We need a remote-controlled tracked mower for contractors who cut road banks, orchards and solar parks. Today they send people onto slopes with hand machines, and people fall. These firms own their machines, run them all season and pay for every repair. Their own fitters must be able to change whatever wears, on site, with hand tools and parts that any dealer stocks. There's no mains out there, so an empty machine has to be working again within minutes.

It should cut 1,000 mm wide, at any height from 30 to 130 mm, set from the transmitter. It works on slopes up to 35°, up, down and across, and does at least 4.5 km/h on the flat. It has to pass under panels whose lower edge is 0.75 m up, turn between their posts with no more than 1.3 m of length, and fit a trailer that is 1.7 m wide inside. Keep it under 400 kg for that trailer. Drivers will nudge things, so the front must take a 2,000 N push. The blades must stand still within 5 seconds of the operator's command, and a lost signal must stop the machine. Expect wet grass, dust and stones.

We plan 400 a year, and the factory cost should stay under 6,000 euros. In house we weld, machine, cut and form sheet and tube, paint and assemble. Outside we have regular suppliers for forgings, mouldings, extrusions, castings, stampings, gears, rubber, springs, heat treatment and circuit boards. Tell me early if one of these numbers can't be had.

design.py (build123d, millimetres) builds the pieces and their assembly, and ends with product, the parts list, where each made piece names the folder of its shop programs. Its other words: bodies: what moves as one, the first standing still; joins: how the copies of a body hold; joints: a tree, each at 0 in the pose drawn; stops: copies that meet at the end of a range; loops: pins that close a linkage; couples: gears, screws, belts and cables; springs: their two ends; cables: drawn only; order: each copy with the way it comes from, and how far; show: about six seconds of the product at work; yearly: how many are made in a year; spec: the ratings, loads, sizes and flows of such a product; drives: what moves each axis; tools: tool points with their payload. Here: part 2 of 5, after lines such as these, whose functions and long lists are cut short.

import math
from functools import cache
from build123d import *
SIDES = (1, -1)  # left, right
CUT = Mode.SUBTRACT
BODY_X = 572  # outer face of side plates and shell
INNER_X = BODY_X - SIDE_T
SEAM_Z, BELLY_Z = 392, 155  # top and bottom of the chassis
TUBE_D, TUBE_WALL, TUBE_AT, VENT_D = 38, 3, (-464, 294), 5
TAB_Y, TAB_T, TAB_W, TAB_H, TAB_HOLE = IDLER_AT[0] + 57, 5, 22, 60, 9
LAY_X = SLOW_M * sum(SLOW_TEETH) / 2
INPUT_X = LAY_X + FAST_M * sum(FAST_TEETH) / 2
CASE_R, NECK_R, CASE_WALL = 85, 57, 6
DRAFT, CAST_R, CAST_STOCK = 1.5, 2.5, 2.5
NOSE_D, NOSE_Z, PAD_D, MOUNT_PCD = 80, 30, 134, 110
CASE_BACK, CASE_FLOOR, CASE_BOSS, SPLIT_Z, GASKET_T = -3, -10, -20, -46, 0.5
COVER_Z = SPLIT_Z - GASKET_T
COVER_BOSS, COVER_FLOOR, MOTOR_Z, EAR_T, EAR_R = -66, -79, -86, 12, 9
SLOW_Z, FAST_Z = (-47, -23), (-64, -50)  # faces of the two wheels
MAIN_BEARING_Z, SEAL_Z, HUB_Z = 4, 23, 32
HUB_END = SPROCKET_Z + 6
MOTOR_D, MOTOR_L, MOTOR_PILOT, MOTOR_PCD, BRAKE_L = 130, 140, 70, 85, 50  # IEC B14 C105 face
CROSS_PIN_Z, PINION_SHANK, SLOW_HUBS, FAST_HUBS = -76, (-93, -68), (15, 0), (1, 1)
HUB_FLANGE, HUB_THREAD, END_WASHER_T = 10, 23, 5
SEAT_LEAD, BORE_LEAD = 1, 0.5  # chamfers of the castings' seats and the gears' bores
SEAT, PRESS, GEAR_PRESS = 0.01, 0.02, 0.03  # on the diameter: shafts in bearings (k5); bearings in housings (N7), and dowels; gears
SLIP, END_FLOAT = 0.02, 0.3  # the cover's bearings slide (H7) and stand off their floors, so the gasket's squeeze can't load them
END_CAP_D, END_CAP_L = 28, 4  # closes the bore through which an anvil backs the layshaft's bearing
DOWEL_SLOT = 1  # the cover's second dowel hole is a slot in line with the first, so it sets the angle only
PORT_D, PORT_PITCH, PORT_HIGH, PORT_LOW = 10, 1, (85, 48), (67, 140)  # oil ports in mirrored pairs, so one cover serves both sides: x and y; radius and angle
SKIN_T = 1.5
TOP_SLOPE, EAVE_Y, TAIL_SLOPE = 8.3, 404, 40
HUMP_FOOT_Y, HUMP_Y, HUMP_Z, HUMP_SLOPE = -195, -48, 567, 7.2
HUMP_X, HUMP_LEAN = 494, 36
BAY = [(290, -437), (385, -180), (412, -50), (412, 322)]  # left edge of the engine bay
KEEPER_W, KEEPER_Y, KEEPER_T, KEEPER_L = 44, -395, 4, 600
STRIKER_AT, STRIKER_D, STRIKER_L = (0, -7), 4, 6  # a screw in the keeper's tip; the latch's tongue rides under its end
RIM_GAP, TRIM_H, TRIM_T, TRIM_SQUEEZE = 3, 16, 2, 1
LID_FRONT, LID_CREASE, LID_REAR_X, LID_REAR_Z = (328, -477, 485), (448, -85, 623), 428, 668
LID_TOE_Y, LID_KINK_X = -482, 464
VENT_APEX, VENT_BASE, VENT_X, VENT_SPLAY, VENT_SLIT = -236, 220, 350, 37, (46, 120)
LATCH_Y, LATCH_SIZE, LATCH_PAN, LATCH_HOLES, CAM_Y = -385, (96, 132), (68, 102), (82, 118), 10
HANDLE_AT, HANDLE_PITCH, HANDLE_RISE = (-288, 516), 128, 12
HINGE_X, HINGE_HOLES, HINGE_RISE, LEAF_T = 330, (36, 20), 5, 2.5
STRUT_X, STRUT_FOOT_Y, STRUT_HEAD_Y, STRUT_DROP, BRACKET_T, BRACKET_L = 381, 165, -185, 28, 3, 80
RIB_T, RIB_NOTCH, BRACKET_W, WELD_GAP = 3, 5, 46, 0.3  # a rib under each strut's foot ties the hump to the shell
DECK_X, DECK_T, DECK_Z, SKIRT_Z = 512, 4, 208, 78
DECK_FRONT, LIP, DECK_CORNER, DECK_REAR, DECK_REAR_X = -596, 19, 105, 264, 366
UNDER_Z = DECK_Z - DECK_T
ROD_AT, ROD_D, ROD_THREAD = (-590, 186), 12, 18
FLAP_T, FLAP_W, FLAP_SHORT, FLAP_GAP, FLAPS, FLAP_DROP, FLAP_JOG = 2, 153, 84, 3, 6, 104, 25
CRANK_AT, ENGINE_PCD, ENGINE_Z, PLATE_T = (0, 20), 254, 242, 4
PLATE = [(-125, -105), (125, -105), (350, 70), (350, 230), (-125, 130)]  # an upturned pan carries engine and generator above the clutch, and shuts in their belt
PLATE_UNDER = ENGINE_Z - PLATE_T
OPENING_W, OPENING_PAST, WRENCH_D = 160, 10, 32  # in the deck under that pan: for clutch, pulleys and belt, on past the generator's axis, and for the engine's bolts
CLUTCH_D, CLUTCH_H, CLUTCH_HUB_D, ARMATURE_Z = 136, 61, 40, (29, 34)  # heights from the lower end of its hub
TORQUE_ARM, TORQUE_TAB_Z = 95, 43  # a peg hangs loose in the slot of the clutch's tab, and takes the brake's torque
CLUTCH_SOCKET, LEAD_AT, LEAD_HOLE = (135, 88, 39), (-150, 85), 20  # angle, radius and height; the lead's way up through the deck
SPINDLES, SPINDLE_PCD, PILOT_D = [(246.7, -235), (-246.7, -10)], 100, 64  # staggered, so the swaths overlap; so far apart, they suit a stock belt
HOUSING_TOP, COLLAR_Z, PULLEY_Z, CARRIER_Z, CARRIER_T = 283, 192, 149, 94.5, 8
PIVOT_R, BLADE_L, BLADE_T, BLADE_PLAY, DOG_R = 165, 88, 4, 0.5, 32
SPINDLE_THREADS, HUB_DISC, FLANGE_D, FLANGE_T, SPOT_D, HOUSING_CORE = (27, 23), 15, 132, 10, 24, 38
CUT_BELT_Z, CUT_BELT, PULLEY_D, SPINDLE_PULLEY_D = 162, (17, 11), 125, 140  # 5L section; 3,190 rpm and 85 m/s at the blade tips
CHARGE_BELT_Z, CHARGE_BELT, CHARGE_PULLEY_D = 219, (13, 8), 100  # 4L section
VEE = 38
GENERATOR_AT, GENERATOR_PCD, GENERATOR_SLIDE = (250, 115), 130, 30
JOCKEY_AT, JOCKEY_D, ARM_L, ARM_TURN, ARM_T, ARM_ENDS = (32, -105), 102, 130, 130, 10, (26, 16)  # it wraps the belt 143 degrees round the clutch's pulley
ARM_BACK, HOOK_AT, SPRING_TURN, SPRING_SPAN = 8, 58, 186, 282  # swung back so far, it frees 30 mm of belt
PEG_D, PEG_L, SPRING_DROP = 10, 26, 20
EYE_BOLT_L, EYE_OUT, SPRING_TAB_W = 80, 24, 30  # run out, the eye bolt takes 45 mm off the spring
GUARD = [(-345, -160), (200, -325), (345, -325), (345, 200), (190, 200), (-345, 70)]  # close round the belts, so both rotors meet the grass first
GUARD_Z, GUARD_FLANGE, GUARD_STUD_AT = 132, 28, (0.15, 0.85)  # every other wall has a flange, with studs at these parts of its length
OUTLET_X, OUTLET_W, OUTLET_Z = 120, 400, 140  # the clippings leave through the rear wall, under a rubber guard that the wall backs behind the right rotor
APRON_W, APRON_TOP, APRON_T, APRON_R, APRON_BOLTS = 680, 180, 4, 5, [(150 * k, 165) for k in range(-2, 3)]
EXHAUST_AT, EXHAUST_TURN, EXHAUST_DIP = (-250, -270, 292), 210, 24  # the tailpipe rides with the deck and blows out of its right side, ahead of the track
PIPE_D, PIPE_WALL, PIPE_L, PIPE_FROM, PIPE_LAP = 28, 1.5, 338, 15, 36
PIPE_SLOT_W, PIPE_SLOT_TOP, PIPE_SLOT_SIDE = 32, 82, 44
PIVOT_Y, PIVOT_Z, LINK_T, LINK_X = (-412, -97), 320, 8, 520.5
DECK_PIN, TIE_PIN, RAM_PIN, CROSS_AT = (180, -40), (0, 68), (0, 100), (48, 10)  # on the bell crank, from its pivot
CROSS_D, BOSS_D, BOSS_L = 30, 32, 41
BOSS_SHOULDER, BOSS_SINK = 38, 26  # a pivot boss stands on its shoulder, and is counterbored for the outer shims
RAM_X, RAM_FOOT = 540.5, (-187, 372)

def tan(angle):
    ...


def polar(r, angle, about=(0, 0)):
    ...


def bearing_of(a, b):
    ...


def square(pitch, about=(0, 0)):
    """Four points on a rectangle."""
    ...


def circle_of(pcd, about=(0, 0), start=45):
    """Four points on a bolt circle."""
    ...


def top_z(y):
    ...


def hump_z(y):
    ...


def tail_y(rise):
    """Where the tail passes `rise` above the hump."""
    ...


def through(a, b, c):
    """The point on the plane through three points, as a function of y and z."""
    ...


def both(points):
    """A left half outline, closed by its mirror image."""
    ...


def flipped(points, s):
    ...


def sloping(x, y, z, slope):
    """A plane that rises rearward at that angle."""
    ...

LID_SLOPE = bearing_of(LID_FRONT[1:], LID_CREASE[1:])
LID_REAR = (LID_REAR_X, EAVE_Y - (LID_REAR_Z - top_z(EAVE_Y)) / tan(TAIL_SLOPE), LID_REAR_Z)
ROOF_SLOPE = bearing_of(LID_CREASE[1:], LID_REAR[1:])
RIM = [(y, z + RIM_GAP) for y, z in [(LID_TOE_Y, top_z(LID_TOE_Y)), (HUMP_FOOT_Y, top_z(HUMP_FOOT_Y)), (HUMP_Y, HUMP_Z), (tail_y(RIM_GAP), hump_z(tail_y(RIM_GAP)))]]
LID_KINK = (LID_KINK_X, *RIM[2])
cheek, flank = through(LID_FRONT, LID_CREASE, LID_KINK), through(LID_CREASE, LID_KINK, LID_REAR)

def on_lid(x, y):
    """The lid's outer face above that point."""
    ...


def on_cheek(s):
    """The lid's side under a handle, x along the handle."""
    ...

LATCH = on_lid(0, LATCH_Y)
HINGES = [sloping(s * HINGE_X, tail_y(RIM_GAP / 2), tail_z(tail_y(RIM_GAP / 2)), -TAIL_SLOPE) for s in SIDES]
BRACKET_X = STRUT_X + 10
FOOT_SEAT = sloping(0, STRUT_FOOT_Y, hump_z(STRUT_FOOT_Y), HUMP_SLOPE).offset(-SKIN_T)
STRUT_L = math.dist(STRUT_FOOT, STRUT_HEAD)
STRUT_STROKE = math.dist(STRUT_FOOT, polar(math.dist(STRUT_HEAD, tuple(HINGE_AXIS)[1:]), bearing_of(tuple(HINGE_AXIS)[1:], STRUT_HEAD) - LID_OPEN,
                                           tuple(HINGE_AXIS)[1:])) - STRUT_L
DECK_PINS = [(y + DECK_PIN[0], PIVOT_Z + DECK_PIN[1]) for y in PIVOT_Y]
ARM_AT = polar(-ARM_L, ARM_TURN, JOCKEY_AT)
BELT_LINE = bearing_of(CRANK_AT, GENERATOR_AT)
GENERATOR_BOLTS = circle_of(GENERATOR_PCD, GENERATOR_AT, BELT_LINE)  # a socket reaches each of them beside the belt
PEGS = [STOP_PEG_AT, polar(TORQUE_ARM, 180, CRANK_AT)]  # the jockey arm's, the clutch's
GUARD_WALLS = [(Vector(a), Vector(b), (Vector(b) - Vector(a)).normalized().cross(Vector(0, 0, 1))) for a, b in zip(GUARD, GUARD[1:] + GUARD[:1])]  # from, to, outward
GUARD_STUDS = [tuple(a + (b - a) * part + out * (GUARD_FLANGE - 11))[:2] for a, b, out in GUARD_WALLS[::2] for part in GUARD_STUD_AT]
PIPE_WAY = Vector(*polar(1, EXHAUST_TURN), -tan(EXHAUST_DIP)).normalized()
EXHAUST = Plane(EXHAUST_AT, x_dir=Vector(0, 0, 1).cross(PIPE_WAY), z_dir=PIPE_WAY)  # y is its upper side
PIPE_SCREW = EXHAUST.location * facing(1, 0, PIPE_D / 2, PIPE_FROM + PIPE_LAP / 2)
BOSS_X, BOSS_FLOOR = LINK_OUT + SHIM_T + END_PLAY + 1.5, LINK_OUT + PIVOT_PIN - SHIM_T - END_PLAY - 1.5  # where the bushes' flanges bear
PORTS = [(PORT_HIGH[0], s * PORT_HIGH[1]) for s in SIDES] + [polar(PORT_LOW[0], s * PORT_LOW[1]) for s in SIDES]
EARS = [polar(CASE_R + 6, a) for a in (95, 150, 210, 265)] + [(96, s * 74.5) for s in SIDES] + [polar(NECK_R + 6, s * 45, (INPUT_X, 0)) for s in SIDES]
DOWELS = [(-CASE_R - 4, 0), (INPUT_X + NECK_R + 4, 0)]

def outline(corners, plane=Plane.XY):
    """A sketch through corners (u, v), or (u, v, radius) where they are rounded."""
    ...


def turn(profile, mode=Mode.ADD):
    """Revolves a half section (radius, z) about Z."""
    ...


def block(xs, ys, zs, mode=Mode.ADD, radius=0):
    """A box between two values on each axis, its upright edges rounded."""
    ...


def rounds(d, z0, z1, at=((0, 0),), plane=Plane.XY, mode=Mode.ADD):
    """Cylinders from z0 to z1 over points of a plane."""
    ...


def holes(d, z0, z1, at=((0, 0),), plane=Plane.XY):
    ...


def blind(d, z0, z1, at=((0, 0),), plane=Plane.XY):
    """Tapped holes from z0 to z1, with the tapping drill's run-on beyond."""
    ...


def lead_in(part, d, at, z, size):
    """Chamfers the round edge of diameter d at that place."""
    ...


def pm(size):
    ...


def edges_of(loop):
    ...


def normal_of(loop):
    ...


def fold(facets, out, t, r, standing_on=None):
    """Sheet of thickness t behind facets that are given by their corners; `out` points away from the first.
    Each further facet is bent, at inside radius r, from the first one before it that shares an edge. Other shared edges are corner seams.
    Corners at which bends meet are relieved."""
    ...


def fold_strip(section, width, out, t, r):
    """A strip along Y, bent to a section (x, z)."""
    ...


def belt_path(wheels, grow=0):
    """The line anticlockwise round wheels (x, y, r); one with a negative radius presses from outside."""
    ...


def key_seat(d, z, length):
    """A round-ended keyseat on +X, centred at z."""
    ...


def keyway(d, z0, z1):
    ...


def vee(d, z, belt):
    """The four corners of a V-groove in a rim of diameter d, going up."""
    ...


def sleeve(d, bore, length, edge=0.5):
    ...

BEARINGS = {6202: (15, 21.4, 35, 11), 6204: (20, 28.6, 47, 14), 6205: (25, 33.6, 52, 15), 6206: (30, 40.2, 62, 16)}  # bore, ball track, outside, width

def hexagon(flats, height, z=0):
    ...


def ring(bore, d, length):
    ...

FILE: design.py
def make_hump():
    """The raised frame of the engine bay, welded onto the shell."""
    front, rear = (HUMP_X, HUMP_Y, HUMP_Z), (HUMP_X, tail_y(0), hump_z(tail_y(0)))
    side = through(front, rear, (HUMP_X + 50 * tan(HUMP_LEAN), HUMP_Y, HUMP_Z - 50))
    toe, heel = side(HUMP_FOOT_Y, top_z(HUMP_FOOT_Y)), side(EAVE_Y, top_z(EAVE_Y))
    inner = (BAY[2][0], HUMP_Y, HUMP_Z)
    top = both([(*BAY[3], hump_z(BAY[3][1])), inner, front, rear])
    ramp = [inner, front, toe, (BAY[1][0], *toe[1:])]
    with BuildPart() as part:
        fold([top, both([rear, heel]), *[flipped(f, s) for f in (ramp, [front, rear, heel, toe]) for s in SIDES]], (0, 0, 1), SKIN_T, SKIN_T,
             sloping(0, 0, top_z(0), TOP_SLOPE))
        for plane in HINGES:
            holes(5.5, -SKIN_T, 0, [(x, HINGE_HOLES[1]) for x in pm(HINGE_HOLES[0])], plane)
    return part.part


def make_hump_rib():
    """Fills the hump's section under a strut's bracket; y runs down from the hump's underside."""
    lean = tan(HUMP_LEAN) / math.cos(math.radians(HUMP_SLOPE))
    wall = lambda y: (HUMP_X + (y + SKIN_T) * lean - (SKIN_T + WELD_GAP) * math.hypot(1, lean), y)
    deep = sloping(0, 0, top_z(0), TOP_SLOPE).to_local_coords(FOOT_SEAT.origin).Z - WELD_GAP / 2
    inner, step = BAY[3][0], BRACKET_X + BRACKET_W + WELD_GAP
    with BuildPart() as part:
        extrude(outline([(inner, BRACKET_T), (step, BRACKET_T), (step, 0), (wall(0)[0] - RIB_NOTCH, 0), wall(RIB_NOTCH), wall(deep - RIB_NOTCH),
                         (wall(deep)[0] - 2 * RIB_NOTCH, deep), (inner, deep)]), RIB_T / 2, both=True)
    return part.part


def lid_facets():
    toe, foot, heel = cheek(*RIM[0]), cheek(*RIM[1]), flank(*RIM[3])
    sides = [[LID_FRONT, LID_CREASE, LID_KINK, foot, toe], [LID_CREASE, LID_REAR, heel, LID_KINK]]
    return [both([LID_CREASE, LID_REAR]), both([LID_FRONT, LID_CREASE]), both([LID_REAR, heel]), both([LID_FRONT, toe]), *[flipped(f, s) for f in sides for s in SIDES]]


def cut_through_lid(corners):
    """Cuts an outline, given in plan, square through the lid's two top faces."""
    y = LID_CREASE[1]
    fold_line = sloping(0, y, LID_CREASE[2], (LID_SLOPE + ROOF_SLOPE) / 2)
    for slope, keep in ((LID_SLOPE, Keep.BOTTOM), (ROOF_SLOPE, Keep.TOP)):
        face = outline([(p[0], (p[1] - y) / math.cos(math.radians(slope)), *p[2:]) for p in corners], sloping(0, y, LID_CREASE[2], slope))
        punch = extrude(face, 2 * SKIN_T, both=True, mode=Mode.PRIVATE)
        add(punch.split(Plane(fold_line.origin, z_dir=fold_line.y_dir), keep), mode=CUT)


def make_lid():
    run = lambda x0: VENT_APEX + (VENT_X - x0) / tan(VENT_SPLAY)
    slit = [(VENT_SLIT[0], VENT_APEX, 2), (VENT_SLIT[1], VENT_APEX, 2), (VENT_X, run(VENT_SLIT[1]), 2), (VENT_X, run(VENT_SLIT[0]), 2)]
    base = (VENT_BASE - VENT_APEX) * tan(VENT_SPLAY)
    with BuildPart() as part:
        fold(lid_facets(), (0, 0, 1), SKIN_T, SKIN_T)
        for vent in ([(0, VENT_APEX, 2), (base, VENT_BASE, 2), (-base, VENT_BASE, 2)], slit, flipped(slit, -1)):
            cut_through_lid(vent)
        extrude(outline([(x, y, 4) for x, y in both([(LATCH_PAN[0] / 2 + 0.5, y) for y in pm(LATCH_PAN[1] + 1)])], LATCH), 2 * SKIN_T, both=True, mode=CUT)
        holes(4.5, -SKIN_T, 0, square(LATCH_HOLES), LATCH)
        for s, plane in zip(SIDES, HINGES):
            holes(5.5, -SKIN_T, 0, [(x, -HINGE_HOLES[1]) for x in pm(HINGE_HOLES[0])], plane)
            holes(6.6, -SKIN_T, 0, [(x, 0) for x in pm(HANDLE_PITCH)], on_cheek(s))
    return part.part


def vent_mesh():
    """Woven wire under the vents; drawn as a closed sheet"""
    lap, y = 16, LID_CREASE[1]
    edge = lambda at: VENT_SLIT[1] + lap + (at - VENT_APEX) * tan(VENT_SPLAY)
    under = lambda x, at: tuple(on_lid(x, at).origin - Vector(0, 0, SKIN_T / math.cos(math.radians(LID_SLOPE))))
    crease = under(edge(y), y)
    rear = [crease, under(VENT_X + lap, VENT_APEX + (VENT_X - VENT_SLIT[1]) / tan(VENT_SPLAY)), under(VENT_X + lap, VENT_BASE + lap)]
    with BuildPart() as part:
        fold([both(rear), both([under(edge(VENT_APEX - lap), VENT_APEX - lap), crease])], (0, 0, 1), 0.8, SKIN_T)
    return part.part


def edge_trim():
    """U-section pushed onto the lid's front and sides. Drawn free; the latch squeezes its soft sponge foot by a quarter."""
    def hull(grow):
        with BuildPart() as solid:
            block(pm(1200), pm(1200), (SEAM_Z, LID_REAR_Z))
            for facet in lid_facets()[3:]:
                n, at = normal_of([Vector(p) for p in facet]), Vector(facet[0])
                n *= math.copysign(1, n.dot(at - Vector(0, 0, at.Z)))
                split(bisect_by=Plane(at + n * grow, z_dir=n), keep=Keep.BOTTOM)
        return solid.part

    end = RIM[3][0] - 22
    path = [(LID_TOE_Y - 20, top_z(LID_TOE_Y - 20)), (HUMP_FOOT_Y, top_z(HUMP_FOOT_Y)), (HUMP_Y, HUMP_Z), (end, hump_z(end))]
    band = lambda z0, z1: extrude(outline([(y, z + z0) for y, z in path] + [(y, z + z1) for y, z in reversed(path)], Plane.YZ), 600, both=True, mode=Mode.PRIVATE)
    with BuildPart() as part:
        add(band(-TRIM_SQUEEZE, TRIM_H) & hull(TRIM_T))
        add(hull(-SKIN_T - TRIM_T), mode=CUT)
        add((band(RIM_GAP - 0.3, 2 * TRIM_H) & hull(-0.2)) - hull(0.2 - SKIN_T), mode=CUT)
    return part.part


def handle():
    half = HANDLE_PITCH / 2
    with BuildPart() as part:
        bow = [(half + 13, 0), (half + 13, 12), (half - 8, 46, 10), (8 - half, 46, 10), (-half - 13, 12), (-half - 13, 0), (11 - half, 0), (20 - half, 35, 6),
               (half - 20, 35, 6), (half - 11, 0)]
        extrude(outline(bow, Plane.XZ), 12, both=True)
        holes(6.6, 0, 46, [(x, 0) for x in pm(HANDLE_PITCH)])
        holes(15, 8, 46, [(x, 0) for x in pm(HANDLE_PITCH)])
    return part.part


KEEPER = sloping(0, KEEPER_Y, top_z(KEEPER_Y), TOP_SLOPE).offset(-SKIN_T)
CAM_Z = LATCH.to_local_coords(KEEPER.from_local_coords((0, STRIKER_AT[1] + STRIKER_D / 2, -STRIKER_L))).Z


def latch_pan():
    w, h = LATCH_PAN
    with BuildPart() as part:
        block(pm(LATCH_SIZE[0]), pm(LATCH_SIZE[1]), (0, 2), radius=6)
        block(pm(w), pm(h), (-16, 0), radius=4)
        block(pm(w - 4), pm(h - 4), (-14, 2), CUT, radius=3)
        block(pm(w - 10), (12 - h / 2, h / 2 - 22), (-14, 2), radius=3)  # the folding handle; drawn as part of the pan
        rounds(22, -34, -16, [(0, CAM_Y)])
        holes(10.1, -34, -16, [(0, CAM_Y)])
        holes(4.5, 0, 2, square(LATCH_HOLES))
    return part.part


def latch_shaft():
    with BuildPart() as part:
        rounds(10, CAM_Z, -16.1)
        block(pm(7), pm(7), (CAM_Z - 3.5, CAM_Z))
        holes(5, CAM_Z - 3.5, CAM_Z + 10)
    return part.part


def latch_tongue():
    with BuildPart() as part:
        block(pm(20), (-58, 10), (CAM_Z - 4, CAM_Z), radius=6)
        extrude(outline([(-2, CAM_Z), (-10, CAM_Z), (-10, CAM_Z - 3)], Plane.XZ.offset(12)), 46, dir=(0, -1, 0), mode=CUT)  # this ramp rides in under the striker
        block(pm(7.05), pm(7.05), (CAM_Z - 4, CAM_Z), CUT)
    return part.part


def hinge_leaf(way):
    """The leaf that points to +Y carries the pin and the outer knuckles."""
    axis = Plane.YZ.shift_origin((0, 0, HINGE_RISE))
    with BuildPart() as part:
        block(pm(60), sorted((way * 5.3, way * 30)), (0, LEAF_T))
        for x0, x1 in [(-30, -15), (15, 30)] if way > 0 else [(-14.8, 14.8)]:
            rounds(2 * HINGE_RISE - 0.4, x0, x1, plane=axis)
            block((x0, x1), sorted((way * 2, way * 6)), (0.2, LEAF_T))
        rounds(5 if way > 0 else 5.1, -30, 30, plane=axis, mode=Mode.ADD if way > 0 else CUT)
        holes(5.5, 0, LEAF_T, [(x, way * HINGE_HOLES[1]) for x in pm(HINGE_HOLES[0])])
    return part.part


def make_strut_bracket():
    with BuildPart() as part:
        fold_strip([(BRACKET_W, 0), (0, 0), (0, -STRUT_DROP - 12)], BRACKET_L, (0, 0, 1), BRACKET_T, BRACKET_T)
        holes(6.4, 0, BRACKET_T, [(0, -STRUT_DROP)], Plane.YZ)
    return part.part


PISTON = 75  # from the tube's eye, with the lid shut


def strut_tube():
    """Along X from its eye."""
    with BuildPart() as part:
        rounds(18, *pm(19))
        rounds(18, 8, PISTON + STRUT_STROKE + 20, plane=Plane.YZ)
        holes(15, 25, PISTON + STRUT_STROKE, plane=Plane.YZ)
        holes(8.1, 25, PISTON + STRUT_STROKE + 20, plane=Plane.YZ)
        holes(8.05, *pm(19))
    return part.part


def strut_rod():
    with BuildPart() as part:
        rounds(18, *pm(19))
        rounds(8, PISTON - STRUT_L, -6, plane=Plane.YZ)
        rounds(14.9, PISTON - 10 - STRUT_L, PISTON - STRUT_L, plane=Plane.YZ)
        holes(8.05, *pm(19))
    return part.part


def stop_button():
    with BuildPart() as part:
        turn([(0, 15), (20, 15), (20, 22, 2), (14, 26), (0, 27)])
        rounds(14, 11, 15)
    return part.part


def stop_switch():
    with BuildPart() as part:
        turn([(0, -14), (11, -14), (11, 0), (15, 0), (15, 11), (0, 11)])
        block(pm(20), pm(8), (-40, -14))
    return part.part


def panel_nut(bore):
    return ring(bore, bore + 8, 5)


def aerial():
    """A stub on a one-hole foot; z points out of the shell and y up."""
    with BuildPart() as part:
        block(pm(16), (-22, 21), (0, 12), radius=3)
        rounds(11, -21, 2, [(0, 12)], Plane.XZ)
        rounds(8, -10, 0)
    return part.part


# ================================================================ deck
def pipe_slot(plane, at, length, heading):
    """Lets the tailpipe slant through a plate of the deck."""
    with BuildSketch(plane) as slot:
        with Locations(at):
            SlotOverall(length, PIPE_SLOT_W, rotation=heading)
    extrude(slot.sketch, DECK_T, mode=CUT)


def make_deck_top():
    top = [(DECK_X, DECK_FRONT, DECK_Z), (DECK_X, DECK_CORNER, DECK_Z), (DECK_REAR_X, DECK_REAR, DECK_Z)]
    low = lambda p: (p[0], p[1], SKIRT_Z)
    corner = [top[1], top[2], low(top[2]), low(top[1])]
    lip = both([top[0], (DECK_X, DECK_FRONT - LIP, DECK_Z - LIP)])
    with BuildPart() as part:
        fold([both(top), lip, both([top[2], low(top[2])]), corner, flipped(corner, -1)], (0, 0, 1), DECK_T, DECK_T)
        plate = (UNDER_Z, DECK_Z)
        holes(WRENCH_D, *plate, circle_of(ENGINE_PCD, CRANK_AT))
        holes(PILOT_D + 0.3, *plate, SPINDLES)
        holes(11, *plate, [p for at in SPINDLES for p in circle_of(SPINDLE_PCD, at)])
        holes(12.2, *plate, [ARM_AT])
        holes(PEG_D + 0.2, *plate, PEGS)
        holes(LEAD_HOLE, *plate, [LEAD_AT])
        holes(6, *plate, GUARD_STUDS)
        crossing = EXHAUST.origin + PIPE_WAY * ((DECK_Z - DECK_T / 2 - EXHAUST_AT[2]) / PIPE_WAY.Z)
        pipe_slot(Plane.XY.offset(UNDER_Z), (crossing.X, crossing.Y), PIPE_SLOT_TOP, EXHAUST_TURN)
        outlet = Plane.XZ.offset(-DECK_REAR).shift_origin((OUTLET_X, DECK_REAR, 0))
        extrude(outline(both([(OUTLET_W / 2, SKIRT_Z), (OUTLET_W / 2, OUTLET_Z, 15)]), outlet), DECK_T, dir=(0, -1, 0), mode=CUT)
        holes(6.6, -DECK_REAR, DECK_T - DECK_REAR, APRON_BOLTS, Plane.XZ)
        span = math.dist(CRANK_AT, GENERATOR_AT) + OPENING_PAST
        with BuildSketch(Plane.XY.offset(UNDER_Z)):
            with Locations(polar(span / 2, BELT_LINE, CRANK_AT)):
                SlotCenterToCenter(span, OPENING_W, rotation=BELT_LINE)
        extrude(amount=DECK_T, mode=CUT)
    return part.part


def make_deck_side():
    top = DECK_Z + 2
    (y0, z0), (y1, z1) = DECK_PINS
    ears = [(DECK_CORNER, z1 + 18, 16), (y1 - 18, z1 + 18, 16), (y1 - 60, top, 20), (y0 + 60, top, 20), (y0 + 18, z0 + 18, 16), (y0 - 18, z0 + 18, 16),
            (y0 - 60, top, 20)]
    with BuildPart() as part:
        extrude(outline([(DECK_FRONT, top, 8), (-606, 184, 30), (-556, 92, 85), (-300, SKIRT_Z), (DECK_CORNER, SKIRT_Z), *ears]), DECK_T)
        holes(10.2, 0, DECK_T, DECK_PINS)
        holes(8.5, 0, DECK_T, [ROD_AT])
    return part.part


def make_right_deck_side():
    crossing = EXHAUST.origin + PIPE_WAY * ((-DECK_X - DECK_T / 2 - EXHAUST_AT[0]) / PIPE_WAY.X)
    with BuildPart() as part:
        add(make_deck_side())
        pipe_slot(Plane.XY, (crossing.Y, crossing.Z), PIPE_SLOT_SIDE, bearing_of((0, 0), (PIPE_WAY.Y, PIPE_WAY.Z)))
    return part.part


def make_tailpipe():
    with BuildPart() as part:
        rounds(PIPE_D, *pm(PIPE_L))
        holes(PIPE_D - 2 * PIPE_WALL, *pm(PIPE_L))
        holes(5.5, -PIPE_D, 0, [(0, (PIPE_LAP - PIPE_L) / 2)], Plane.XZ)
    return part.part


def make_rear_guard():
    """Hangs over the outlet and gives way to the clippings. Drawn from behind."""
    with BuildPart() as part:
        block(pm(APRON_W), (SKIRT_Z, APRON_TOP), (0, APRON_T), radius=APRON_R)
        holes(7, 0, APRON_T, APRON_BOLTS)
    return part.part


def make_flap_rod():
    with BuildPart() as part:
        rounds(ROD_D, -DECK_X, DECK_X)
        for s in SIDES:
            blind(8, s * DECK_X, s * (DECK_X - ROD_THREAD))
    return part.part


def flap(width):
    """A knuckle round the rod, and a jog that hangs the blade plumb under it. Drawn in side view."""
    r = ROD_D / 2 + 0.3 + FLAP_T / 2
    leaves = polar(r, 180 + FLAP_JOG)
    with BuildPart() as part:
        with BuildSketch():
            with BuildLine():
                FilletPolyline(leaves, (0, -r / math.sin(math.radians(FLAP_JOG))), (0, -FLAP_DROP), radius=1.5 * FLAP_T)
                CenterArc((0, 0), r, FLAP_JOG - 90, 270)
            trace(line_width=FLAP_T)
        extrude(amount=width)
    return part.part


def make_flap():
    return flap(FLAP_W)


def make_short_flap():
    return flap(FLAP_SHORT)


def make_engine_plate():
    """Its skirts are welded onto the deck, round the opening"""
    skirts = [[(*a, ENGINE_Z), (*b, ENGINE_Z), (*b, DECK_Z), (*a, DECK_Z)] for a, b in edges_of(PLATE)]
    with BuildPart() as part:
        fold([[(*p, ENGINE_Z) for p in PLATE], *skirts], (0, 0, 1), PLATE_T, PLATE_T)
        holes(70, PLATE_UNDER, ENGINE_Z, [CRANK_AT])
        holes(11, PLATE_UNDER, ENGINE_Z, circle_of(ENGINE_PCD, CRANK_AT))
        with BuildSketch(Plane.XY.offset(PLATE_UNDER)):  # the generator slides to tension its belt
            with Locations(*GENERATOR_BOLTS):
                SlotOverall(GENERATOR_SLIDE + 9, 9, rotation=BELT_LINE)
            with Locations(GENERATOR_AT):
                SlotOverall(GENERATOR_SLIDE + 36, 36, rotation=BELT_LINE)
        extrude(amount=PLATE_T, mode=CUT)
    return part.part


def make_belt_guard():
    """A pan between belts and blades"""
    top = UNDER_Z - SKIN_T
    walls = [[(p.X, p.Y, z) for p, z in ((a, GUARD_Z), (b, GUARD_Z), (b, top), (a, top))] for a, b, _ in GUARD_WALLS]
    flanges = [[(p.X, p.Y, top) for p in (a, b, b + out * GUARD_FLANGE, a + out * GUARD_FLANGE)] for a, b, out in GUARD_WALLS[::2]]
    with BuildPart() as part:
        fold([[(*p, GUARD_Z) for p in GUARD], *walls, *flanges], (0, 0, -1), SKIN_T, SKIN_T)
        holes(46, GUARD_Z, GUARD_Z + SKIN_T, SPINDLES)
        holes(6.6, top, UNDER_Z, GUARD_STUDS)
    return part.part


# ================================================================ cutters
def spindle_casting(stock=0):
    """From the deck's top."""
    top, low, lean = HOUSING_TOP - DECK_Z + stock, COLLAR_Z + 8 - DECK_Z - stock, tan(DRAFT)
    r, pilot, rim = 33, PILOT_D / 2 + stock, FLANGE_D / 2 + stock
    with BuildPart() as part:
        turn([(HOUSING_CORE / 2, low), (pilot, low), (pilot + stock * 0.1, -stock, stock), (rim + stock * 0.15, -stock), (rim, FLANGE_T + 2),
              (r + top * lean, FLANGE_T + 2, 3), (r, top), (HOUSING_CORE / 2, top)])
    return part.part


def make_spindle_housing():
    d, width = BEARINGS[6205][2] - PRESS, BEARINGS[6205][3]
    top, low = HOUSING_TOP - DECK_Z, COLLAR_Z + 8 - DECK_Z
    with BuildPart() as part:
        add(spindle_casting())
        turn([(0, low), (d / 2 + 0.5, low), (d / 2, low + 0.5), (d / 2, low + width), (22, low + width), (22, top - width), (d / 2, top - width), (d / 2, top - 0.5),
              (d / 2 + 0.5, top), (0, top)], CUT)
        holes(11, 0, FLANGE_T, circle_of(SPINDLE_PCD))
        holes(SPOT_D, FLANGE_T, FLANGE_T + 2, circle_of(SPINDLE_PCD))  # spot faces
    return part.part


SPINDLE_KEYS = [(25, z, 32) for z in (PULLEY_Z + 21.5, PULLEY_Z - 22)]  # shaft, middle, length
SPINDLE_SEATS = [(25 - PRESS, CARRIER_Z + CARRIER_T + 2, COLLAR_Z), (25, COLLAR_Z + 8, HOUSING_TOP - 1)]  # ground: diameter, from, to


def make_spindle():
    """Drawn at its height above the floor."""
    (hub, end, _), (main, collar, top) = [(d / 2, z0, z1) for d, z0, z1 in SPINDLE_SEATS]
    with BuildPart() as part:
        turn([(0, end), (11.5, end), (hub, end + 1), (hub, COLLAR_Z), (16, COLLAR_Z), (16, collar), (main, collar), (main, top - 1), (11.5, top), (0, top)])
        for seat in SPINDLE_KEYS:
            key_seat(*seat)
        blind(12, end, end + SPINDLE_THREADS[0])
        blind(10, top, top - SPINDLE_THREADS[1])
    return part.part


def make_spindle_spacer():
    return sleeve(32, 25.3, HOUSING_TOP - COLLAR_Z - 8 - 2 * BEARINGS[6205][3])


def make_end_washer():
    """Hardened and tempered: it carries the bolt's preload across the hub's bore."""
    with BuildPart() as part:
        rounds(33, 0, END_WASHER_T)
        holes(11.5, 0, END_WASHER_T)
    return part.part


def pulley(d, bore, grooves, rim, hub):
    """V-grooves (z, belt) in a rim that starts at z = 0; the hub runs on above it."""
    step = [(d / 2, rim), (21, rim), (21, hub)] if hub > rim else [(d / 2, rim)]
    with BuildPart() as part:
        turn([(bore / 2 + 0.5, 0), (d / 2, 0), *[p for z, belt in grooves for p in vee(d, z, belt)], *step, (bore / 2 + 0.5, hub), (bore / 2, hub - 0.5),
              (bore / 2, 0.5)])
        keyway(bore, 0, hub)
    return part.part


CLUTCH_TOP = PULLEY_Z + CLUTCH_H
CRANK_HUB = 2 * (CHARGE_BELT_Z - CLUTCH_TOP)


def make_crank_pulley():
    """Between the crankshaft's shoulder and the clutch, so the generator charges with the blades at rest."""
    return pulley(PULLEY_D, 25.4, [(CRANK_HUB / 2, CHARGE_BELT)], CRANK_HUB, CRANK_HUB)


def clutch_rotor():
    """Keyed on the crankshaft, and clamped by its bolt. The clutch's two ball bearings and its coil aren't drawn"""
    hub, face, top = CLUTCH_HUB_D / 2, ARMATURE_Z[1], CLUTCH_H
    with BuildPart() as part:
        turn([(12.7, 0), (hub + 4, 0), (hub + 4, 2), (hub, 2), (hub, face), (PULLEY_D / 2, face), (PULLEY_D / 2, top - 10), (hub + 4, top - 10), (hub + 4, top - 8),
              (hub, top - 8), (hub, top - 2), (hub + 4, top - 2), (hub + 4, top), (13.2, top), (12.7, top - 0.5)])
        keyway(25.4, 10, top)
    return part.part


def clutch_pulley():
    """Runs free on the rotor's hub. Drawn engaged: the coil holds the armature against the rotor; without current, leaf springs draw it back onto the brake."""
    bore, r, (back, face) = CLUTCH_HUB_D / 2 + 0.05, PULLEY_D / 2, ARMATURE_Z
    with BuildPart() as part:
        turn([(bore, 2.1), (r, 2.1), *vee(PULLEY_D, CUT_BELT_Z - PULLEY_Z, CUT_BELT), (r, back - 5), (40, back - 5), (40, back), (r, back), (r, face), (bore, face)])
    return part.part


def clutch_field():
    """The coil's housing, on the rotor's hub. Its shroud ends in the brake ring, under the armature's rim."""
    bore, r, top, brake = CLUTCH_HUB_D / 2 + 0.05, CLUTCH_D / 2, CLUTCH_H - 2.1, ARMATURE_Z[0] - 0.4
    angle, reach, high = CLUTCH_SOCKET
    with BuildPart() as part:
        block((-TORQUE_ARM - 16, 2 - r), pm(30), (TORQUE_TAB_Z, TORQUE_TAB_Z + 4), radius=4)
        with BuildSketch(Plane.XY.offset(TORQUE_TAB_Z)):
            with Locations((-TORQUE_ARM, 0)):
                SlotOverall(PEG_D + 8, PEG_D + 2)
        extrude(amount=4, mode=CUT)
        rounds(16, r - 2, reach, [(0, high)], Plane.YZ.rotated((0, 0, angle)))  # two-pin socket
        turn([(bore, top - 5.8), (r - 3, top - 5.8), (r - 3, brake), (r - 14, brake), (r - 14, brake - 2), (r, brake - 2), (r, top, 3), (bore, top)])
    return part.part


def make_spindle_pulley():
    return pulley(SPINDLE_PULLEY_D, 25, [(CUT_BELT_Z - PULLEY_Z, CUT_BELT)], 26, COLLAR_Z - PULLEY_Z)


def make_generator_pulley():
    return pulley(CHARGE_PULLEY_D, 20, [(11, CHARGE_BELT)], 22, 22)


def make_blade_hub():
    high = PULLEY_Z - CARRIER_Z - CARRIER_T
    with BuildPart() as part:
        turn([(13, 0), (43, 0), (44, 1), (44, HUB_DISC - 1), (43, HUB_DISC), (21, HUB_DISC), (21, high - 1), (20, high), (13, high), (12.5, high - 0.5), (12.5, 0.5)])
        keyway(25, 0, high)
        holes(10, 0, HUB_DISC, [(0, s * DOG_R) for s in SIDES])  # M10
    return part.part

def make_blade_carrier():
    with BuildPart() as part:
        extrude(outline(both([(50, -46, 60), (PIVOT_R + 26, -24, 22), (PIVOT_R + 26, 24, 22), (50, 46, 60)])), CARRIER_T)
        holes(12.5, 0, CARRIER_T, [(x, 0) for x in (-PIVOT_R, 0, PIVOT_R)])
        holes(10.5, 0, CARRIER_T, [(0, s * DOG_R) for s in SIDES])
    return part.part


BLADE_W, BLADE_BACK, BLADE_ROOT_R, BLADE_BEVEL = 48, 24, 20, 30


def blade():
    """A disc-mower knife. It swings about its hole; turned over, it leads with its other edge.
    No corner is more than 92 from the hole, so at any swing it keeps 8 off the deck's side and 28 off the other rotor."""
    edge = BLADE_W / 2
    with BuildPart() as part:
        extrude(outline([(-BLADE_BACK, -edge, BLADE_ROOT_R), (BLADE_L, -edge), (BLADE_L, edge), (-BLADE_BACK, edge, BLADE_ROOT_R)]), BLADE_T, dir=(0, 0, 1))
        holes(21, 0, BLADE_T)  # loose on its bush, so that it can't bind
        for s in SIDES:
            extrude(outline([(s * edge, 0), (s * (edge - 8), 8 * tan(BLADE_BEVEL)), (s * edge, 8)], Plane.YZ.offset(BLADE_BACK)), BLADE_L, dir=(1, 0, 0), mode=CUT)
    return part.part


BUSH_H = BLADE_T + BLADE_PLAY + 0.2


def make_blade_bush():
    with BuildPart() as part:
        turn([(6.25, -4), (15, -4), (16, -3), (16, 0), (10, 0), (10, BUSH_H - 0.5), (9.5, BUSH_H), (6.25, BUSH_H)])
    return part.part


def v_belt(wheels, belt):
    """Wheels are given to the belt's back."""
    path, (wide, deep) = belt_path(wheels), belt
    foot = wide / 2 - deep * tan(VEE / 2)
    start = Plane(path @ 0, x_dir=Vector(0, 0, 1).cross(path % 0), z_dir=path % 0)
    with BuildPart() as part:
        sweep(outline([(0, -wide / 2), (deep, -foot), (deep, foot), (0, wide / 2)], start), path)
    return part.part


def cutter_belt():
    return v_belt([(*CRANK_AT, PULLEY_D / 2), *[(*at, SPINDLE_PULLEY_D / 2) for at in reversed(SPINDLES)], (*JOCKEY_AT, -JOCKEY_D / 2)], CUT_BELT)


def generator_belt():
    return v_belt([(*CRANK_AT, PULLEY_D / 2), (*GENERATOR_AT, CHARGE_PULLEY_D / 2)], CHARGE_BELT)


SPRING_Z, HOOK_HOLE = DECK_Z - SPRING_DROP, 7
ARM_Z = SPRING_Z - ARM_T / 2


def make_jockey_arm():
    """Welded round a pivot boss; the spring hooks into the lug beside the wheel's axle."""
    hook = polar(HOOK_AT, SPRING_TURN - ARM_TURN, (ARM_L, 0))
    with BuildPart() as part:
        with BuildSketch():
            add(Face(belt_path([(0, 0, ARM_ENDS[0]), (ARM_L, 0, ARM_ENDS[1])])))
            add(Face(belt_path([(ARM_L, 0, 10), (*hook, 7)])))
        extrude(amount=ARM_T)
        holes(BOSS_D + 0.3, 0, ARM_T)
        holes(HOOK_HOLE, 0, ARM_T, [hook])
        holes(10, 0, ARM_T, [(ARM_L, 0)])  # M10
    return part.part


def jockey_wheel():
    with BuildPart() as part:
        turn([(12.05, -12), (JOCKEY_D / 2 + 3, -12), (JOCKEY_D / 2, -10), (JOCKEY_D / 2, 10), (JOCKEY_D / 2 + 3, 12), (12.05, 12)])
    return part.part


def jockey_hub():
    with BuildPart() as part:
        turn([(5.1, -13), (12, -13), (12, 13), (9, 13), (9, ARM_Z - CUT_BELT_Z), (5.1, ARM_Z - CUT_BELT_Z)])
    return part.part


def make_stop_peg():
    with BuildPart() as part:
        rounds(PEG_D, -PEG_L / 2, PEG_L / 2)
    return part.part


def make_spring_tab():
    """Its origin is the eye bolt's axis, and y runs up to the deck."""
    half, top = SPRING_TAB_W / 2, UNDER_Z - SPRING_Z
    with BuildPart() as part:
        extrude(outline([(-half, top), (-half, -11, 4), (half, -11, 4), (half, top)]), TAB_T)
        holes(8.5, 0, TAB_T)
    return part.part


def eye_bolt():
    """DIN 444, M8; the shank runs along z from the eye's centre."""
    with BuildPart() as part:
        Sphere(8.9)
        Box(20, 9, 20, mode=Mode.INTERSECT)
        rounds(8, 0, EYE_BOLT_L)
        Cylinder(4, 9, rotation=(90, 0, 0), mode=Mode.SUBTRACT)
    return part.part


SPRING_D, SPRING_WIRE, SPRING_COILS, SPRING_STRETCH = 28, 4.8, 29, 43  # 642 N, which keeps 300 N in the belt's slack run: it carries the engine's 32 N m at full speed
SPRING_FROM, SPRING_TO = (Vector(*polar(r, SPRING_TURN, JOCKEY_AT), SPRING_Z) for r in (HOOK_AT - 0.4, SPRING_SPAN - 0.7))  # the hooks bear in the holes
SPRING_LINE = Plane(SPRING_FROM, x_dir=(0, 0, 1), z_dir=SPRING_TO - SPRING_FROM)
SPRING_EYE = Pos(*polar(SPRING_SPAN, SPRING_TURN, JOCKEY_AT), SPRING_Z) * Rot(0, 0, SPRING_TURN + 90) * Rot(90, 0, 0)


def make_jockey_spring():
    return ring(SPRING_D - 2 * SPRING_WIRE, SPRING_D, (SPRING_TO - SPRING_FROM).length)


# ================================================================ engine and generator; z runs up from the mounting face
CRANK_END, CRANK_KEY, CRANK_KEY_L, CRANK_BOLT_L = -80.2, -45, 56, 44.5


def engine_block():
    with BuildPart() as part:
        turn([(0, -12), (30, -12), (30, 0), (108, 0), (120, 20), (120, 60), (112, 62), (112, 158), (0, 158)])
        with BuildSketch():
            with PolarLocations(ENGINE_PCD / 2 - 12, 4, 45):
                SlotOverall(52, 28)
        extrude(amount=26)
        block(pm(96), (-262, -100), (62, 146), radius=8)  # cylinder
        for k in range(11):
            block(pm(140), (-130 - 12 * k, -126 - 12 * k), (46, 158))
        block(pm(128), (-296, -258), (50, 154), radius=10)  # head
        block((-45, 55), (-326, -294), (62, 148), radius=12)  # rocker cover
        block((60, 160), (-262, -218), (86, 130), radius=8)  # carburettor, with the throttle servo
        rounds(46, 56, 88, [(130, -240)])
        rounds(44, 200, 220, [(130, 96)], Plane.XZ)  # pulse fuel pump
        rounds(32, -122, -60, [(-276, 104)], Plane.YZ)  # exhaust
        rounds(72, 70, 158, [(-124, -72)])  # starter
        rounds(24, 50, 232, [(-152, 72)])  # oil filler
        block((-152, -90), (48, 74), (30, 56))
        turn([(0, 14), (100, 14), (100, 146), (0, 146)], CUT)
        holes(32.1, -12, 158)
        holes(10, 0, 26, circle_of(ENGINE_PCD))
    return part.part


def engine_cowl():
    nose = lambda x, y: [(x, y, 24), (x + 26, -40), (-x - 26, -40), (-x, y, 24)]
    with BuildPart() as part:
        turn([(0, 158), (138, 158), (138, 240, 30), (126, 280), (0, 280)])
        loft([outline(nose(112, -318), Plane.XY.offset(158)), outline(nose(104, -308), Plane.XY.offset(278))], ruled=True)
        extrude(outline([(-330, 214), (-128, 278), (-128, 290), (-330, 290)], Plane.YZ), 140, both=True, mode=CUT)
        extrude(outline(both([(62, 40, 6), (84, 196, 6)]), sloping(0, -330, 214, bearing_of((-330, 214), (-128, 278)))), 4, both=True)
        holes(224, 158, 280)
        block(pm(200), (-300, 0), (158, 210), CUT)
    return part.part


def fan_ring():
    with BuildPart() as part:
        turn([(112, 0), (126, 0), (126, 8, 4), (120, 14), (112, 14)])
    return part.part


def fan_screen():
    with BuildPart() as part:
        rounds(224, 8, 12)
        for r in range(44, 104, 10):
            turn([(r, 8), (r + 5, 8), (r + 5, 12), (r, 12)], CUT)
        with BuildSketch(Plane.XY.offset(8)):
            with PolarLocations(72, 12):
                Rectangle(66, 5)
        extrude(amount=4)
    return part.part


def crankshaft():
    """Take-off 1 x 3 5/32 inch, with a 1/4 inch key and a 7/16-20 thread; flywheel and fan on top."""
    shoulder = CLUTCH_TOP + CRANK_HUB - ENGINE_Z
    with BuildPart() as part:
        turn([(0, CRANK_END), (11.7, CRANK_END), (12.69, CRANK_END + 1), (12.69, shoulder), (16, shoulder), (16, 45), (62, 45), (62, 115), (16, 115), (16, 166),
              (104, 166), (104, 206), (40, 206), (30, 250), (0, 250)])
        with BuildSketch(Plane.XY.offset(206)):
            with PolarLocations(78, 12):
                Rectangle(48, 3, rotation=25)
        extrude(amount=44)
        key_seat(25.4, CRANK_KEY, CRANK_KEY_L)
        holes(11.11, CRANK_END, CRANK_END + 32)
    return part.part


def air_cleaner():
    with BuildPart() as part:
        block((160, 256), (-296, -100), (96, 246), radius=24)
        fillet(part.edges().group_by(Axis.Z)[-1], 14)
        for y in (-250, -146):  # thumb nuts
            rounds(34, 246, 250, [(208, y)])
            block((190, 226), (y - 3, y + 3), (250, 260))
    return part.part


STUB_L, STUB_NUT = 50, (-7, -2.5)


def silencer():
    with BuildPart() as part:
        block((-250, -122), (-320, -190), (56, 160), radius=18)
        fillet(part.edges().group_by(Axis.Z)[-1], 10)
        for k in range(7):  # slots of the heat shield
            for y in (-300, -248):
                block((-233 + 15 * k, -226 + 15 * k), (y, y + 38), (157, 160), CUT)
        seat = Pos(*CRANK_AT, ENGINE_Z).inverse()
        stub, screw, d = Plane(seat * EXHAUST.location), Plane(seat * PIPE_SCREW), PIPE_D - 2 * PIPE_WALL - 0.2
        rounds(d, -STUB_L, PIPE_FROM + PIPE_LAP, plane=stub)  # outlet, with a nut welded inside
        holes(d - 3, 20 - STUB_L, PIPE_FROM + PIPE_LAP, plane=stub)
        rounds(9, *STUB_NUT, plane=screw)
        holes(5, STUB_NUT[0], 0, plane=screw)
    return part.part


def oil_cap():
    with BuildPart() as part:
        turn([(0, 0), (18, 0), (18, 18, 4), (0, 20)])
    return part.part


GENERATOR_KEY = CHARGE_BELT_Z - ENGINE_Z


def generator_stator():
    with BuildPart() as part:
        turn([(12.05, 0), (75, 0), (75, 124, 8), (40, 132), (0, 132), (0, 120), (46, 120), (46, 16), (12.05, 16)])
        with BuildSketch(Plane.XY.offset(24)):
            with PolarLocations(75, 24):
                Rectangle(10, 9)
        extrude(amount=86, mode=CUT)
        holes(8, 0, 18, circle_of(GENERATOR_PCD))
        block((10, 60), pm(50), (126, 146), radius=5)  # three-phase plug
    return part.part


def generator_rotor():
    end = GENERATOR_KEY - 10
    with BuildPart() as part:
        turn([(0, end), (9, end), (9.99, end + 1), (9.99, GENERATOR_KEY + 11), (12, GENERATOR_KEY + 11), (12, 18), (45, 18), (45, 118), (0, 118)])
        key_seat(20, GENERATOR_KEY, 16)
        holes(10, end, end + 20)
    return part.part


# ================================================================ deck lift
def make_bell_crank():
    with BuildPart() as part:
        with BuildSketch() as plate:
            for pin in (DECK_PIN, RAM_PIN):
                add(Face(belt_path([(0, 0, 22), (*pin, 15)])))
            add(Face(belt_path([(0, 0, 22), (*CROSS_AT, 26)])))
            fillet([v for v in plate.vertices() if 0 < v.X < 100 and 0 < v.Y < 50 and math.dist((v.X, v.Y), CROSS_AT) > 27 and v.Y > 20], 8)
        extrude(amount=LINK_T)
        holes(12, 0, LINK_T)  # M12; a thin nut locks each shoulder screw
        holes(14, 0, LINK_T, [DECK_PIN])
        holes(10, 0, LINK_T, [TIE_PIN, RAM_PIN])  # M10
    return part.part


def make_cross_rod():
    with BuildPart() as part:
        rounds(CROSS_D, -LINK_X, LINK_X)
        holes(CROSS_D - 2 * TUBE_WALL, -LINK_X, LINK_X)
        holes(VENT_D, 0, CROSS_D, plane=Plane.YZ)  # vent for welding
    return part.part


def make_tie_rod():
    span = PIVOT_Y[1] - PIVOT_Y[0]
    with BuildPart() as part:
        with BuildSketch():
            with Locations((span / 2, 0)):
                SlotCenterToCenter(span, 28)
        extrude(amount=LINK_T)
        holes(14, 0, LINK_T, [(0, 0), (span, 0)])
    return part.part


def make_pivot_boss():
    """From its inner end; the spigot ends flush in the side plate."""
    r, spigot, sink = BOSS_SHOULDER / 2, BOSS_D / 2, BOSS_SINK / 2
    floor, shoulder, end = (x - BOSS_X for x in (BOSS_FLOOR, INNER_X, BODY_X))
    with BuildPart() as part:
        turn([(10.5, 0), (r - 1, 0), (r, 1), (r, shoulder), (spigot, shoulder), (spigot, end - 0.5), (spigot - 0.5, end), (sink + 0.5, end), (sink, end - 0.5),
              (sink, floor), (10.5, floor), (10, floor - 0.5), (10, 0.5)])
    return part.part


def make_jockey_boss():
    with BuildPart() as part:
        turn([(10.5, 0), (BOSS_D / 2 - 1, 0), (BOSS_D / 2, 1), (BOSS_D / 2, BOSS_L - 1), (BOSS_D / 2 - 1, BOSS_L), (10.5, BOSS_L), (10, BOSS_L - 0.5), (10, 0.5)])
    return part.part


RAM_POST_X = RAM_X + 10


def make_actuator_post():
    high = INNER_X - RAM_POST_X
    with BuildPart() as part:
        turn([(5, 0), (13, 0), (14, 1), (14, high), (5, high)])  # M10
    return part.part


def actuator_body():
    """Along X from its rear eye; the motor lies above the tube."""
    with BuildPart() as part:
        rounds(24, *pm(19))
        block((8, 20), pm(22), pm(19))
        block((18, 52), (-17, 54), pm(38), radius=6)
        rounds(32, 50, 168, plane=Plane.YZ)
        rounds(36, 50, 130, [(36, 0)], Plane.YZ)
        holes(20.1, 54, 168, plane=Plane.YZ)
        holes(12.05, *pm(19))
    return part.part


def actuator_rod():
    with BuildPart() as part:
        rounds(24, *pm(19))
        rounds(20, -130, -14, plane=Plane.YZ)
        rounds(16, -14, -6, plane=Plane.YZ)
        holes(12.05, *pm(19))
    return part.part


# ================================================================ track drive
def pear(grow=0):
    return Face(belt_path([(0, 0, CASE_R + grow), (INPUT_X, 0, NECK_R + grow)]))


def boss(d, z0, z1, at=((0, 0),)):
    """Drafted, d across at z1, and filleted into the face at z0."""
    way = math.copysign(1, z1 - z0)
    wide = d / 2 + abs(z1 - z0) * tan(DRAFT)
    shape = revolve(outline([(0, z0 - way), (wide + 3, z0 - way), (wide + 3, z0), (wide, z0, CAST_R), (d / 2, z1), (0, z1)], Plane.XZ), Axis.Z, mode=Mode.PRIVATE)
    with Locations(*at):
        add(shape)


def case_flange():
    """The joint face's outline, with its bolt ears."""
    with BuildSketch() as flange:
        add(pear(2))
        with Locations(*EARS, *DOWELS):
            Circle(EAR_R)
        fillet([v for v in flange.vertices() if any(abs(math.dist((v.X, v.Y), at) - EAR_R) < 0.01
                for at in EARS + DOWELS) and pear(2).outer_wire().distance_to(v) < 0.01], 5)
    return flange.face()


def half_case(face, back, floor):
    """A drafted pan with a bolt flange, open at `face`, where it has machining stock."""
    high, deep = abs(back - face) + CAST_STOCK, abs(floor - face) + CAST_STOCK
    with BuildPart() as room:
        extrude(pear(-CASE_WALL), deep, taper=DRAFT)
        fillet(room.edges().group_by(Axis.Z)[-1], CAST_R)
    with BuildPart() as pan:
        extrude(pear(), high, taper=DRAFT)
        extrude(case_flange(), EAR_T + CAST_STOCK, taper=DRAFT)
        add(room.part, mode=CUT)
    return Plane((0, 0, face), x_dir=(1, 0, 0), z_dir=(0, 0, back - face)).offset(-CAST_STOCK) * pan.part


def gear_case_casting():
    end = NOSE_Z + CAST_STOCK
    with BuildPart() as part:
        add(half_case(SPLIT_Z, CASE_BACK, CASE_FLOOR))
        boss(PAD_D, CASE_BACK, CAST_STOCK)
        boss(NOSE_D + 2 * CAST_STOCK, CAST_STOCK, end)
        boss(NOSE_D, CASE_FLOOR, CASE_BOSS)
        boss(22, CASE_FLOOR, CASE_BOSS, circle_of(MOUNT_PCD))
        boss(48, CASE_FLOOR, CASE_BOSS, [(LAY_X, 0)])
        turn([(0, CASE_BOSS), (CASE_CORE / 2 + 1, CASE_BOSS), (CASE_CORE / 2, end), (0, end)], CUT)
    return part.part


def seat(number, x, z0, z1, fit=-PRESS):
    """A bearing's seat: diameter, place, mouth and floor."""
    return BEARINGS[number][2] + fit, (x, 0), z0, z1


CASE_SEATS = [seat(6206, 0, CASE_BOSS, MAIN_BEARING_Z + BEARINGS[6206][3]), (52, (0, 0), CASE_BOSS, NOSE_Z), seat(6202, LAY_X, CASE_BOSS, CASE_BOSS + BEARINGS[6202][3]),
              (END_CAP_D, (LAY_X, 0), CASE_BOSS + BEARINGS[6202][3], CASE_BACK + 1)]  # the second takes the seal, and the last, which runs through, the end cap
COVER_SEATS = [seat(number, x, COVER_BOSS, COVER_BOSS - BEARINGS[number][3] - END_FLOAT, SLIP)
               for number, x in ((6204, 0), (6202, LAY_X))] + [(MOTOR_PILOT, (INPUT_X, 0), COVER_FLOOR, MOTOR_Z)]
COVER_RELIEFS = [(d, at, floor, floor - 1) for d, (_, at, _, floor) in zip((36, 26), COVER_SEATS)]  # clear of the inner rings
CASE_MOUTHS, COVER_MOUTHS = ([seat[:3] for seat in seats] for seats in (CASE_SEATS[::2], COVER_SEATS[:2]))
NOSE_EDGES, CAP_MOUTH = [(d, (0, 0), NOSE_Z) for d in (CASE_SEATS[1][0], NOSE_D)], (END_CAP_D, (LAY_X, 0), CASE_BACK)
CASE_CORE, COVER_CORE, DOWEL_D = 46, 64, 6
CASE_SPAN = DOWELS[0][0] - EAR_R - 1, DOWELS[1][0] + EAR_R + 1


def make_gear_case():
    with BuildPart() as part:
        add(gear_case_casting())
        block(CASE_SPAN, pm(3 * CASE_R), (SPLIT_Z, NOSE_Z), Mode.INTERSECT)
        turn([(NOSE_D / 2, 0), (CASE_R, 0), (CASE_R, NOSE_Z), (NOSE_D / 2, NOSE_Z)], CUT)  # mounting face and pilot
        for d, at, z0, z1 in CASE_SEATS:
            holes(d, z0, z1, [at])
        for mouth in [*CASE_MOUTHS, *NOSE_EDGES, CAP_MOUTH]:
            lead_in(part, *mouth, SEAT_LEAD)
        holes(10, CASE_BOSS, 0, circle_of(MOUNT_PCD))  # M10
        holes(6.6, SPLIT_Z, SPLIT_Z + EAR_T, EARS)
        holes(DOWEL_D - PRESS, SPLIT_Z, SPLIT_Z + EAR_T, DOWELS)
    return part.part


def gear_cover_casting():
    with BuildPart() as part:
        add(half_case(COVER_Z, MOTOR_Z - CAST_STOCK, COVER_FLOOR))
        boss(60, COVER_FLOOR, COVER_BOSS)
        boss(48, COVER_FLOOR, COVER_BOSS, [(LAY_X, 0)])
        holes(COVER_CORE, COVER_FLOOR, MOTOR_Z - CAST_STOCK, [(INPUT_X, 0)])
    return part.part


def make_gear_cover():
    with BuildPart() as part:
        add(gear_cover_casting())
        block(CASE_SPAN, pm(3 * CASE_R), (MOTOR_Z, COVER_Z), Mode.INTERSECT)
        for d, at, z0, z1 in COVER_SEATS + COVER_RELIEFS:
            holes(d, z0, z1, [at])
        for mouth in COVER_MOUTHS:
            lead_in(part, *mouth, SEAT_LEAD)
        holes(6.6, MOTOR_Z, COVER_FLOOR, circle_of(MOTOR_PCD, (INPUT_X, 0)))
        holes(6, COVER_Z - EAR_T, COVER_Z, EARS)  # M6
        holes(PORT_D, MOTOR_Z, COVER_FLOOR, PORTS)  # M10 x 1
        holes(DOWEL_D + PRESS, COVER_Z - EAR_T, COVER_Z, DOWELS[:1])
        with BuildSketch(Plane.XY.offset(COVER_Z)):
            with Locations(DOWELS[1]):
                SlotCenterToCenter(DOWEL_SLOT, DOWEL_D + PRESS)
        extrude(amount=-EAR_T, mode=CUT)
    return part.part


PLUG_L = 8


def oil_plug(breather=False):
    """DIN 910, on its sealing ring; the breather has a vent under a cap."""
    with BuildPart() as part:
        rounds(PORT_D, -PLUG_L, 0)
        rounds(14, 0, 3)
        add(hexagon(10, 6, 3))
        if breather:
            rounds(9, 9, 15)
            holes(3, -PLUG_L, 13)
            holes(2, *pm(10), [(0, 11.5)], Plane.YZ)
    return part.part


def make_gasket():
    with BuildPart() as part:
        with BuildSketch():
            add(case_flange())
            add(pear(-CASE_WALL), mode=CUT)
        extrude(amount=GASKET_T)
        holes(6.6, 0, GASKET_T, EARS + DOWELS)
    return part.part


HUB_KEY, SLOW_KEY, FAST_KEY = (25, (HUB_Z + HUB_END) / 2, 45), (30, (sum(SLOW_Z) - SLOW_HUBS[0]) / 2, 36), (20, sum(FAST_Z) / 2, 14)  # shaft, middle, length
LAY_TEETH_Z, INPUT_TEETH_Z = (FAST_Z[1] + 1, SLOW_Z[1] + 1), (FAST_Z[0] - 1, FAST_Z[1] + 1)
LAY_SEATS = [(15 + SEAT, COVER_BOSS - BEARINGS[6202][3], COVER_BOSS), (20 + GEAR_PRESS, COVER_BOSS, LAY_TEETH_Z[0]),
             (15 + SEAT, CASE_BOSS, CASE_BOSS + BEARINGS[6202][3])]  # ground: diameter, from, to
OUTPUT_SEATS = [(20 + SEAT, COVER_BOSS - BEARINGS[6204][3], COVER_BOSS), (30 + GEAR_PRESS, SLOW_Z[0] - SLOW_HUBS[0] - 1, SLOW_Z[1]),
                (30 + SEAT, MAIN_BEARING_Z, HUB_Z), (25 - PRESS, HUB_Z, HUB_END - 2)]
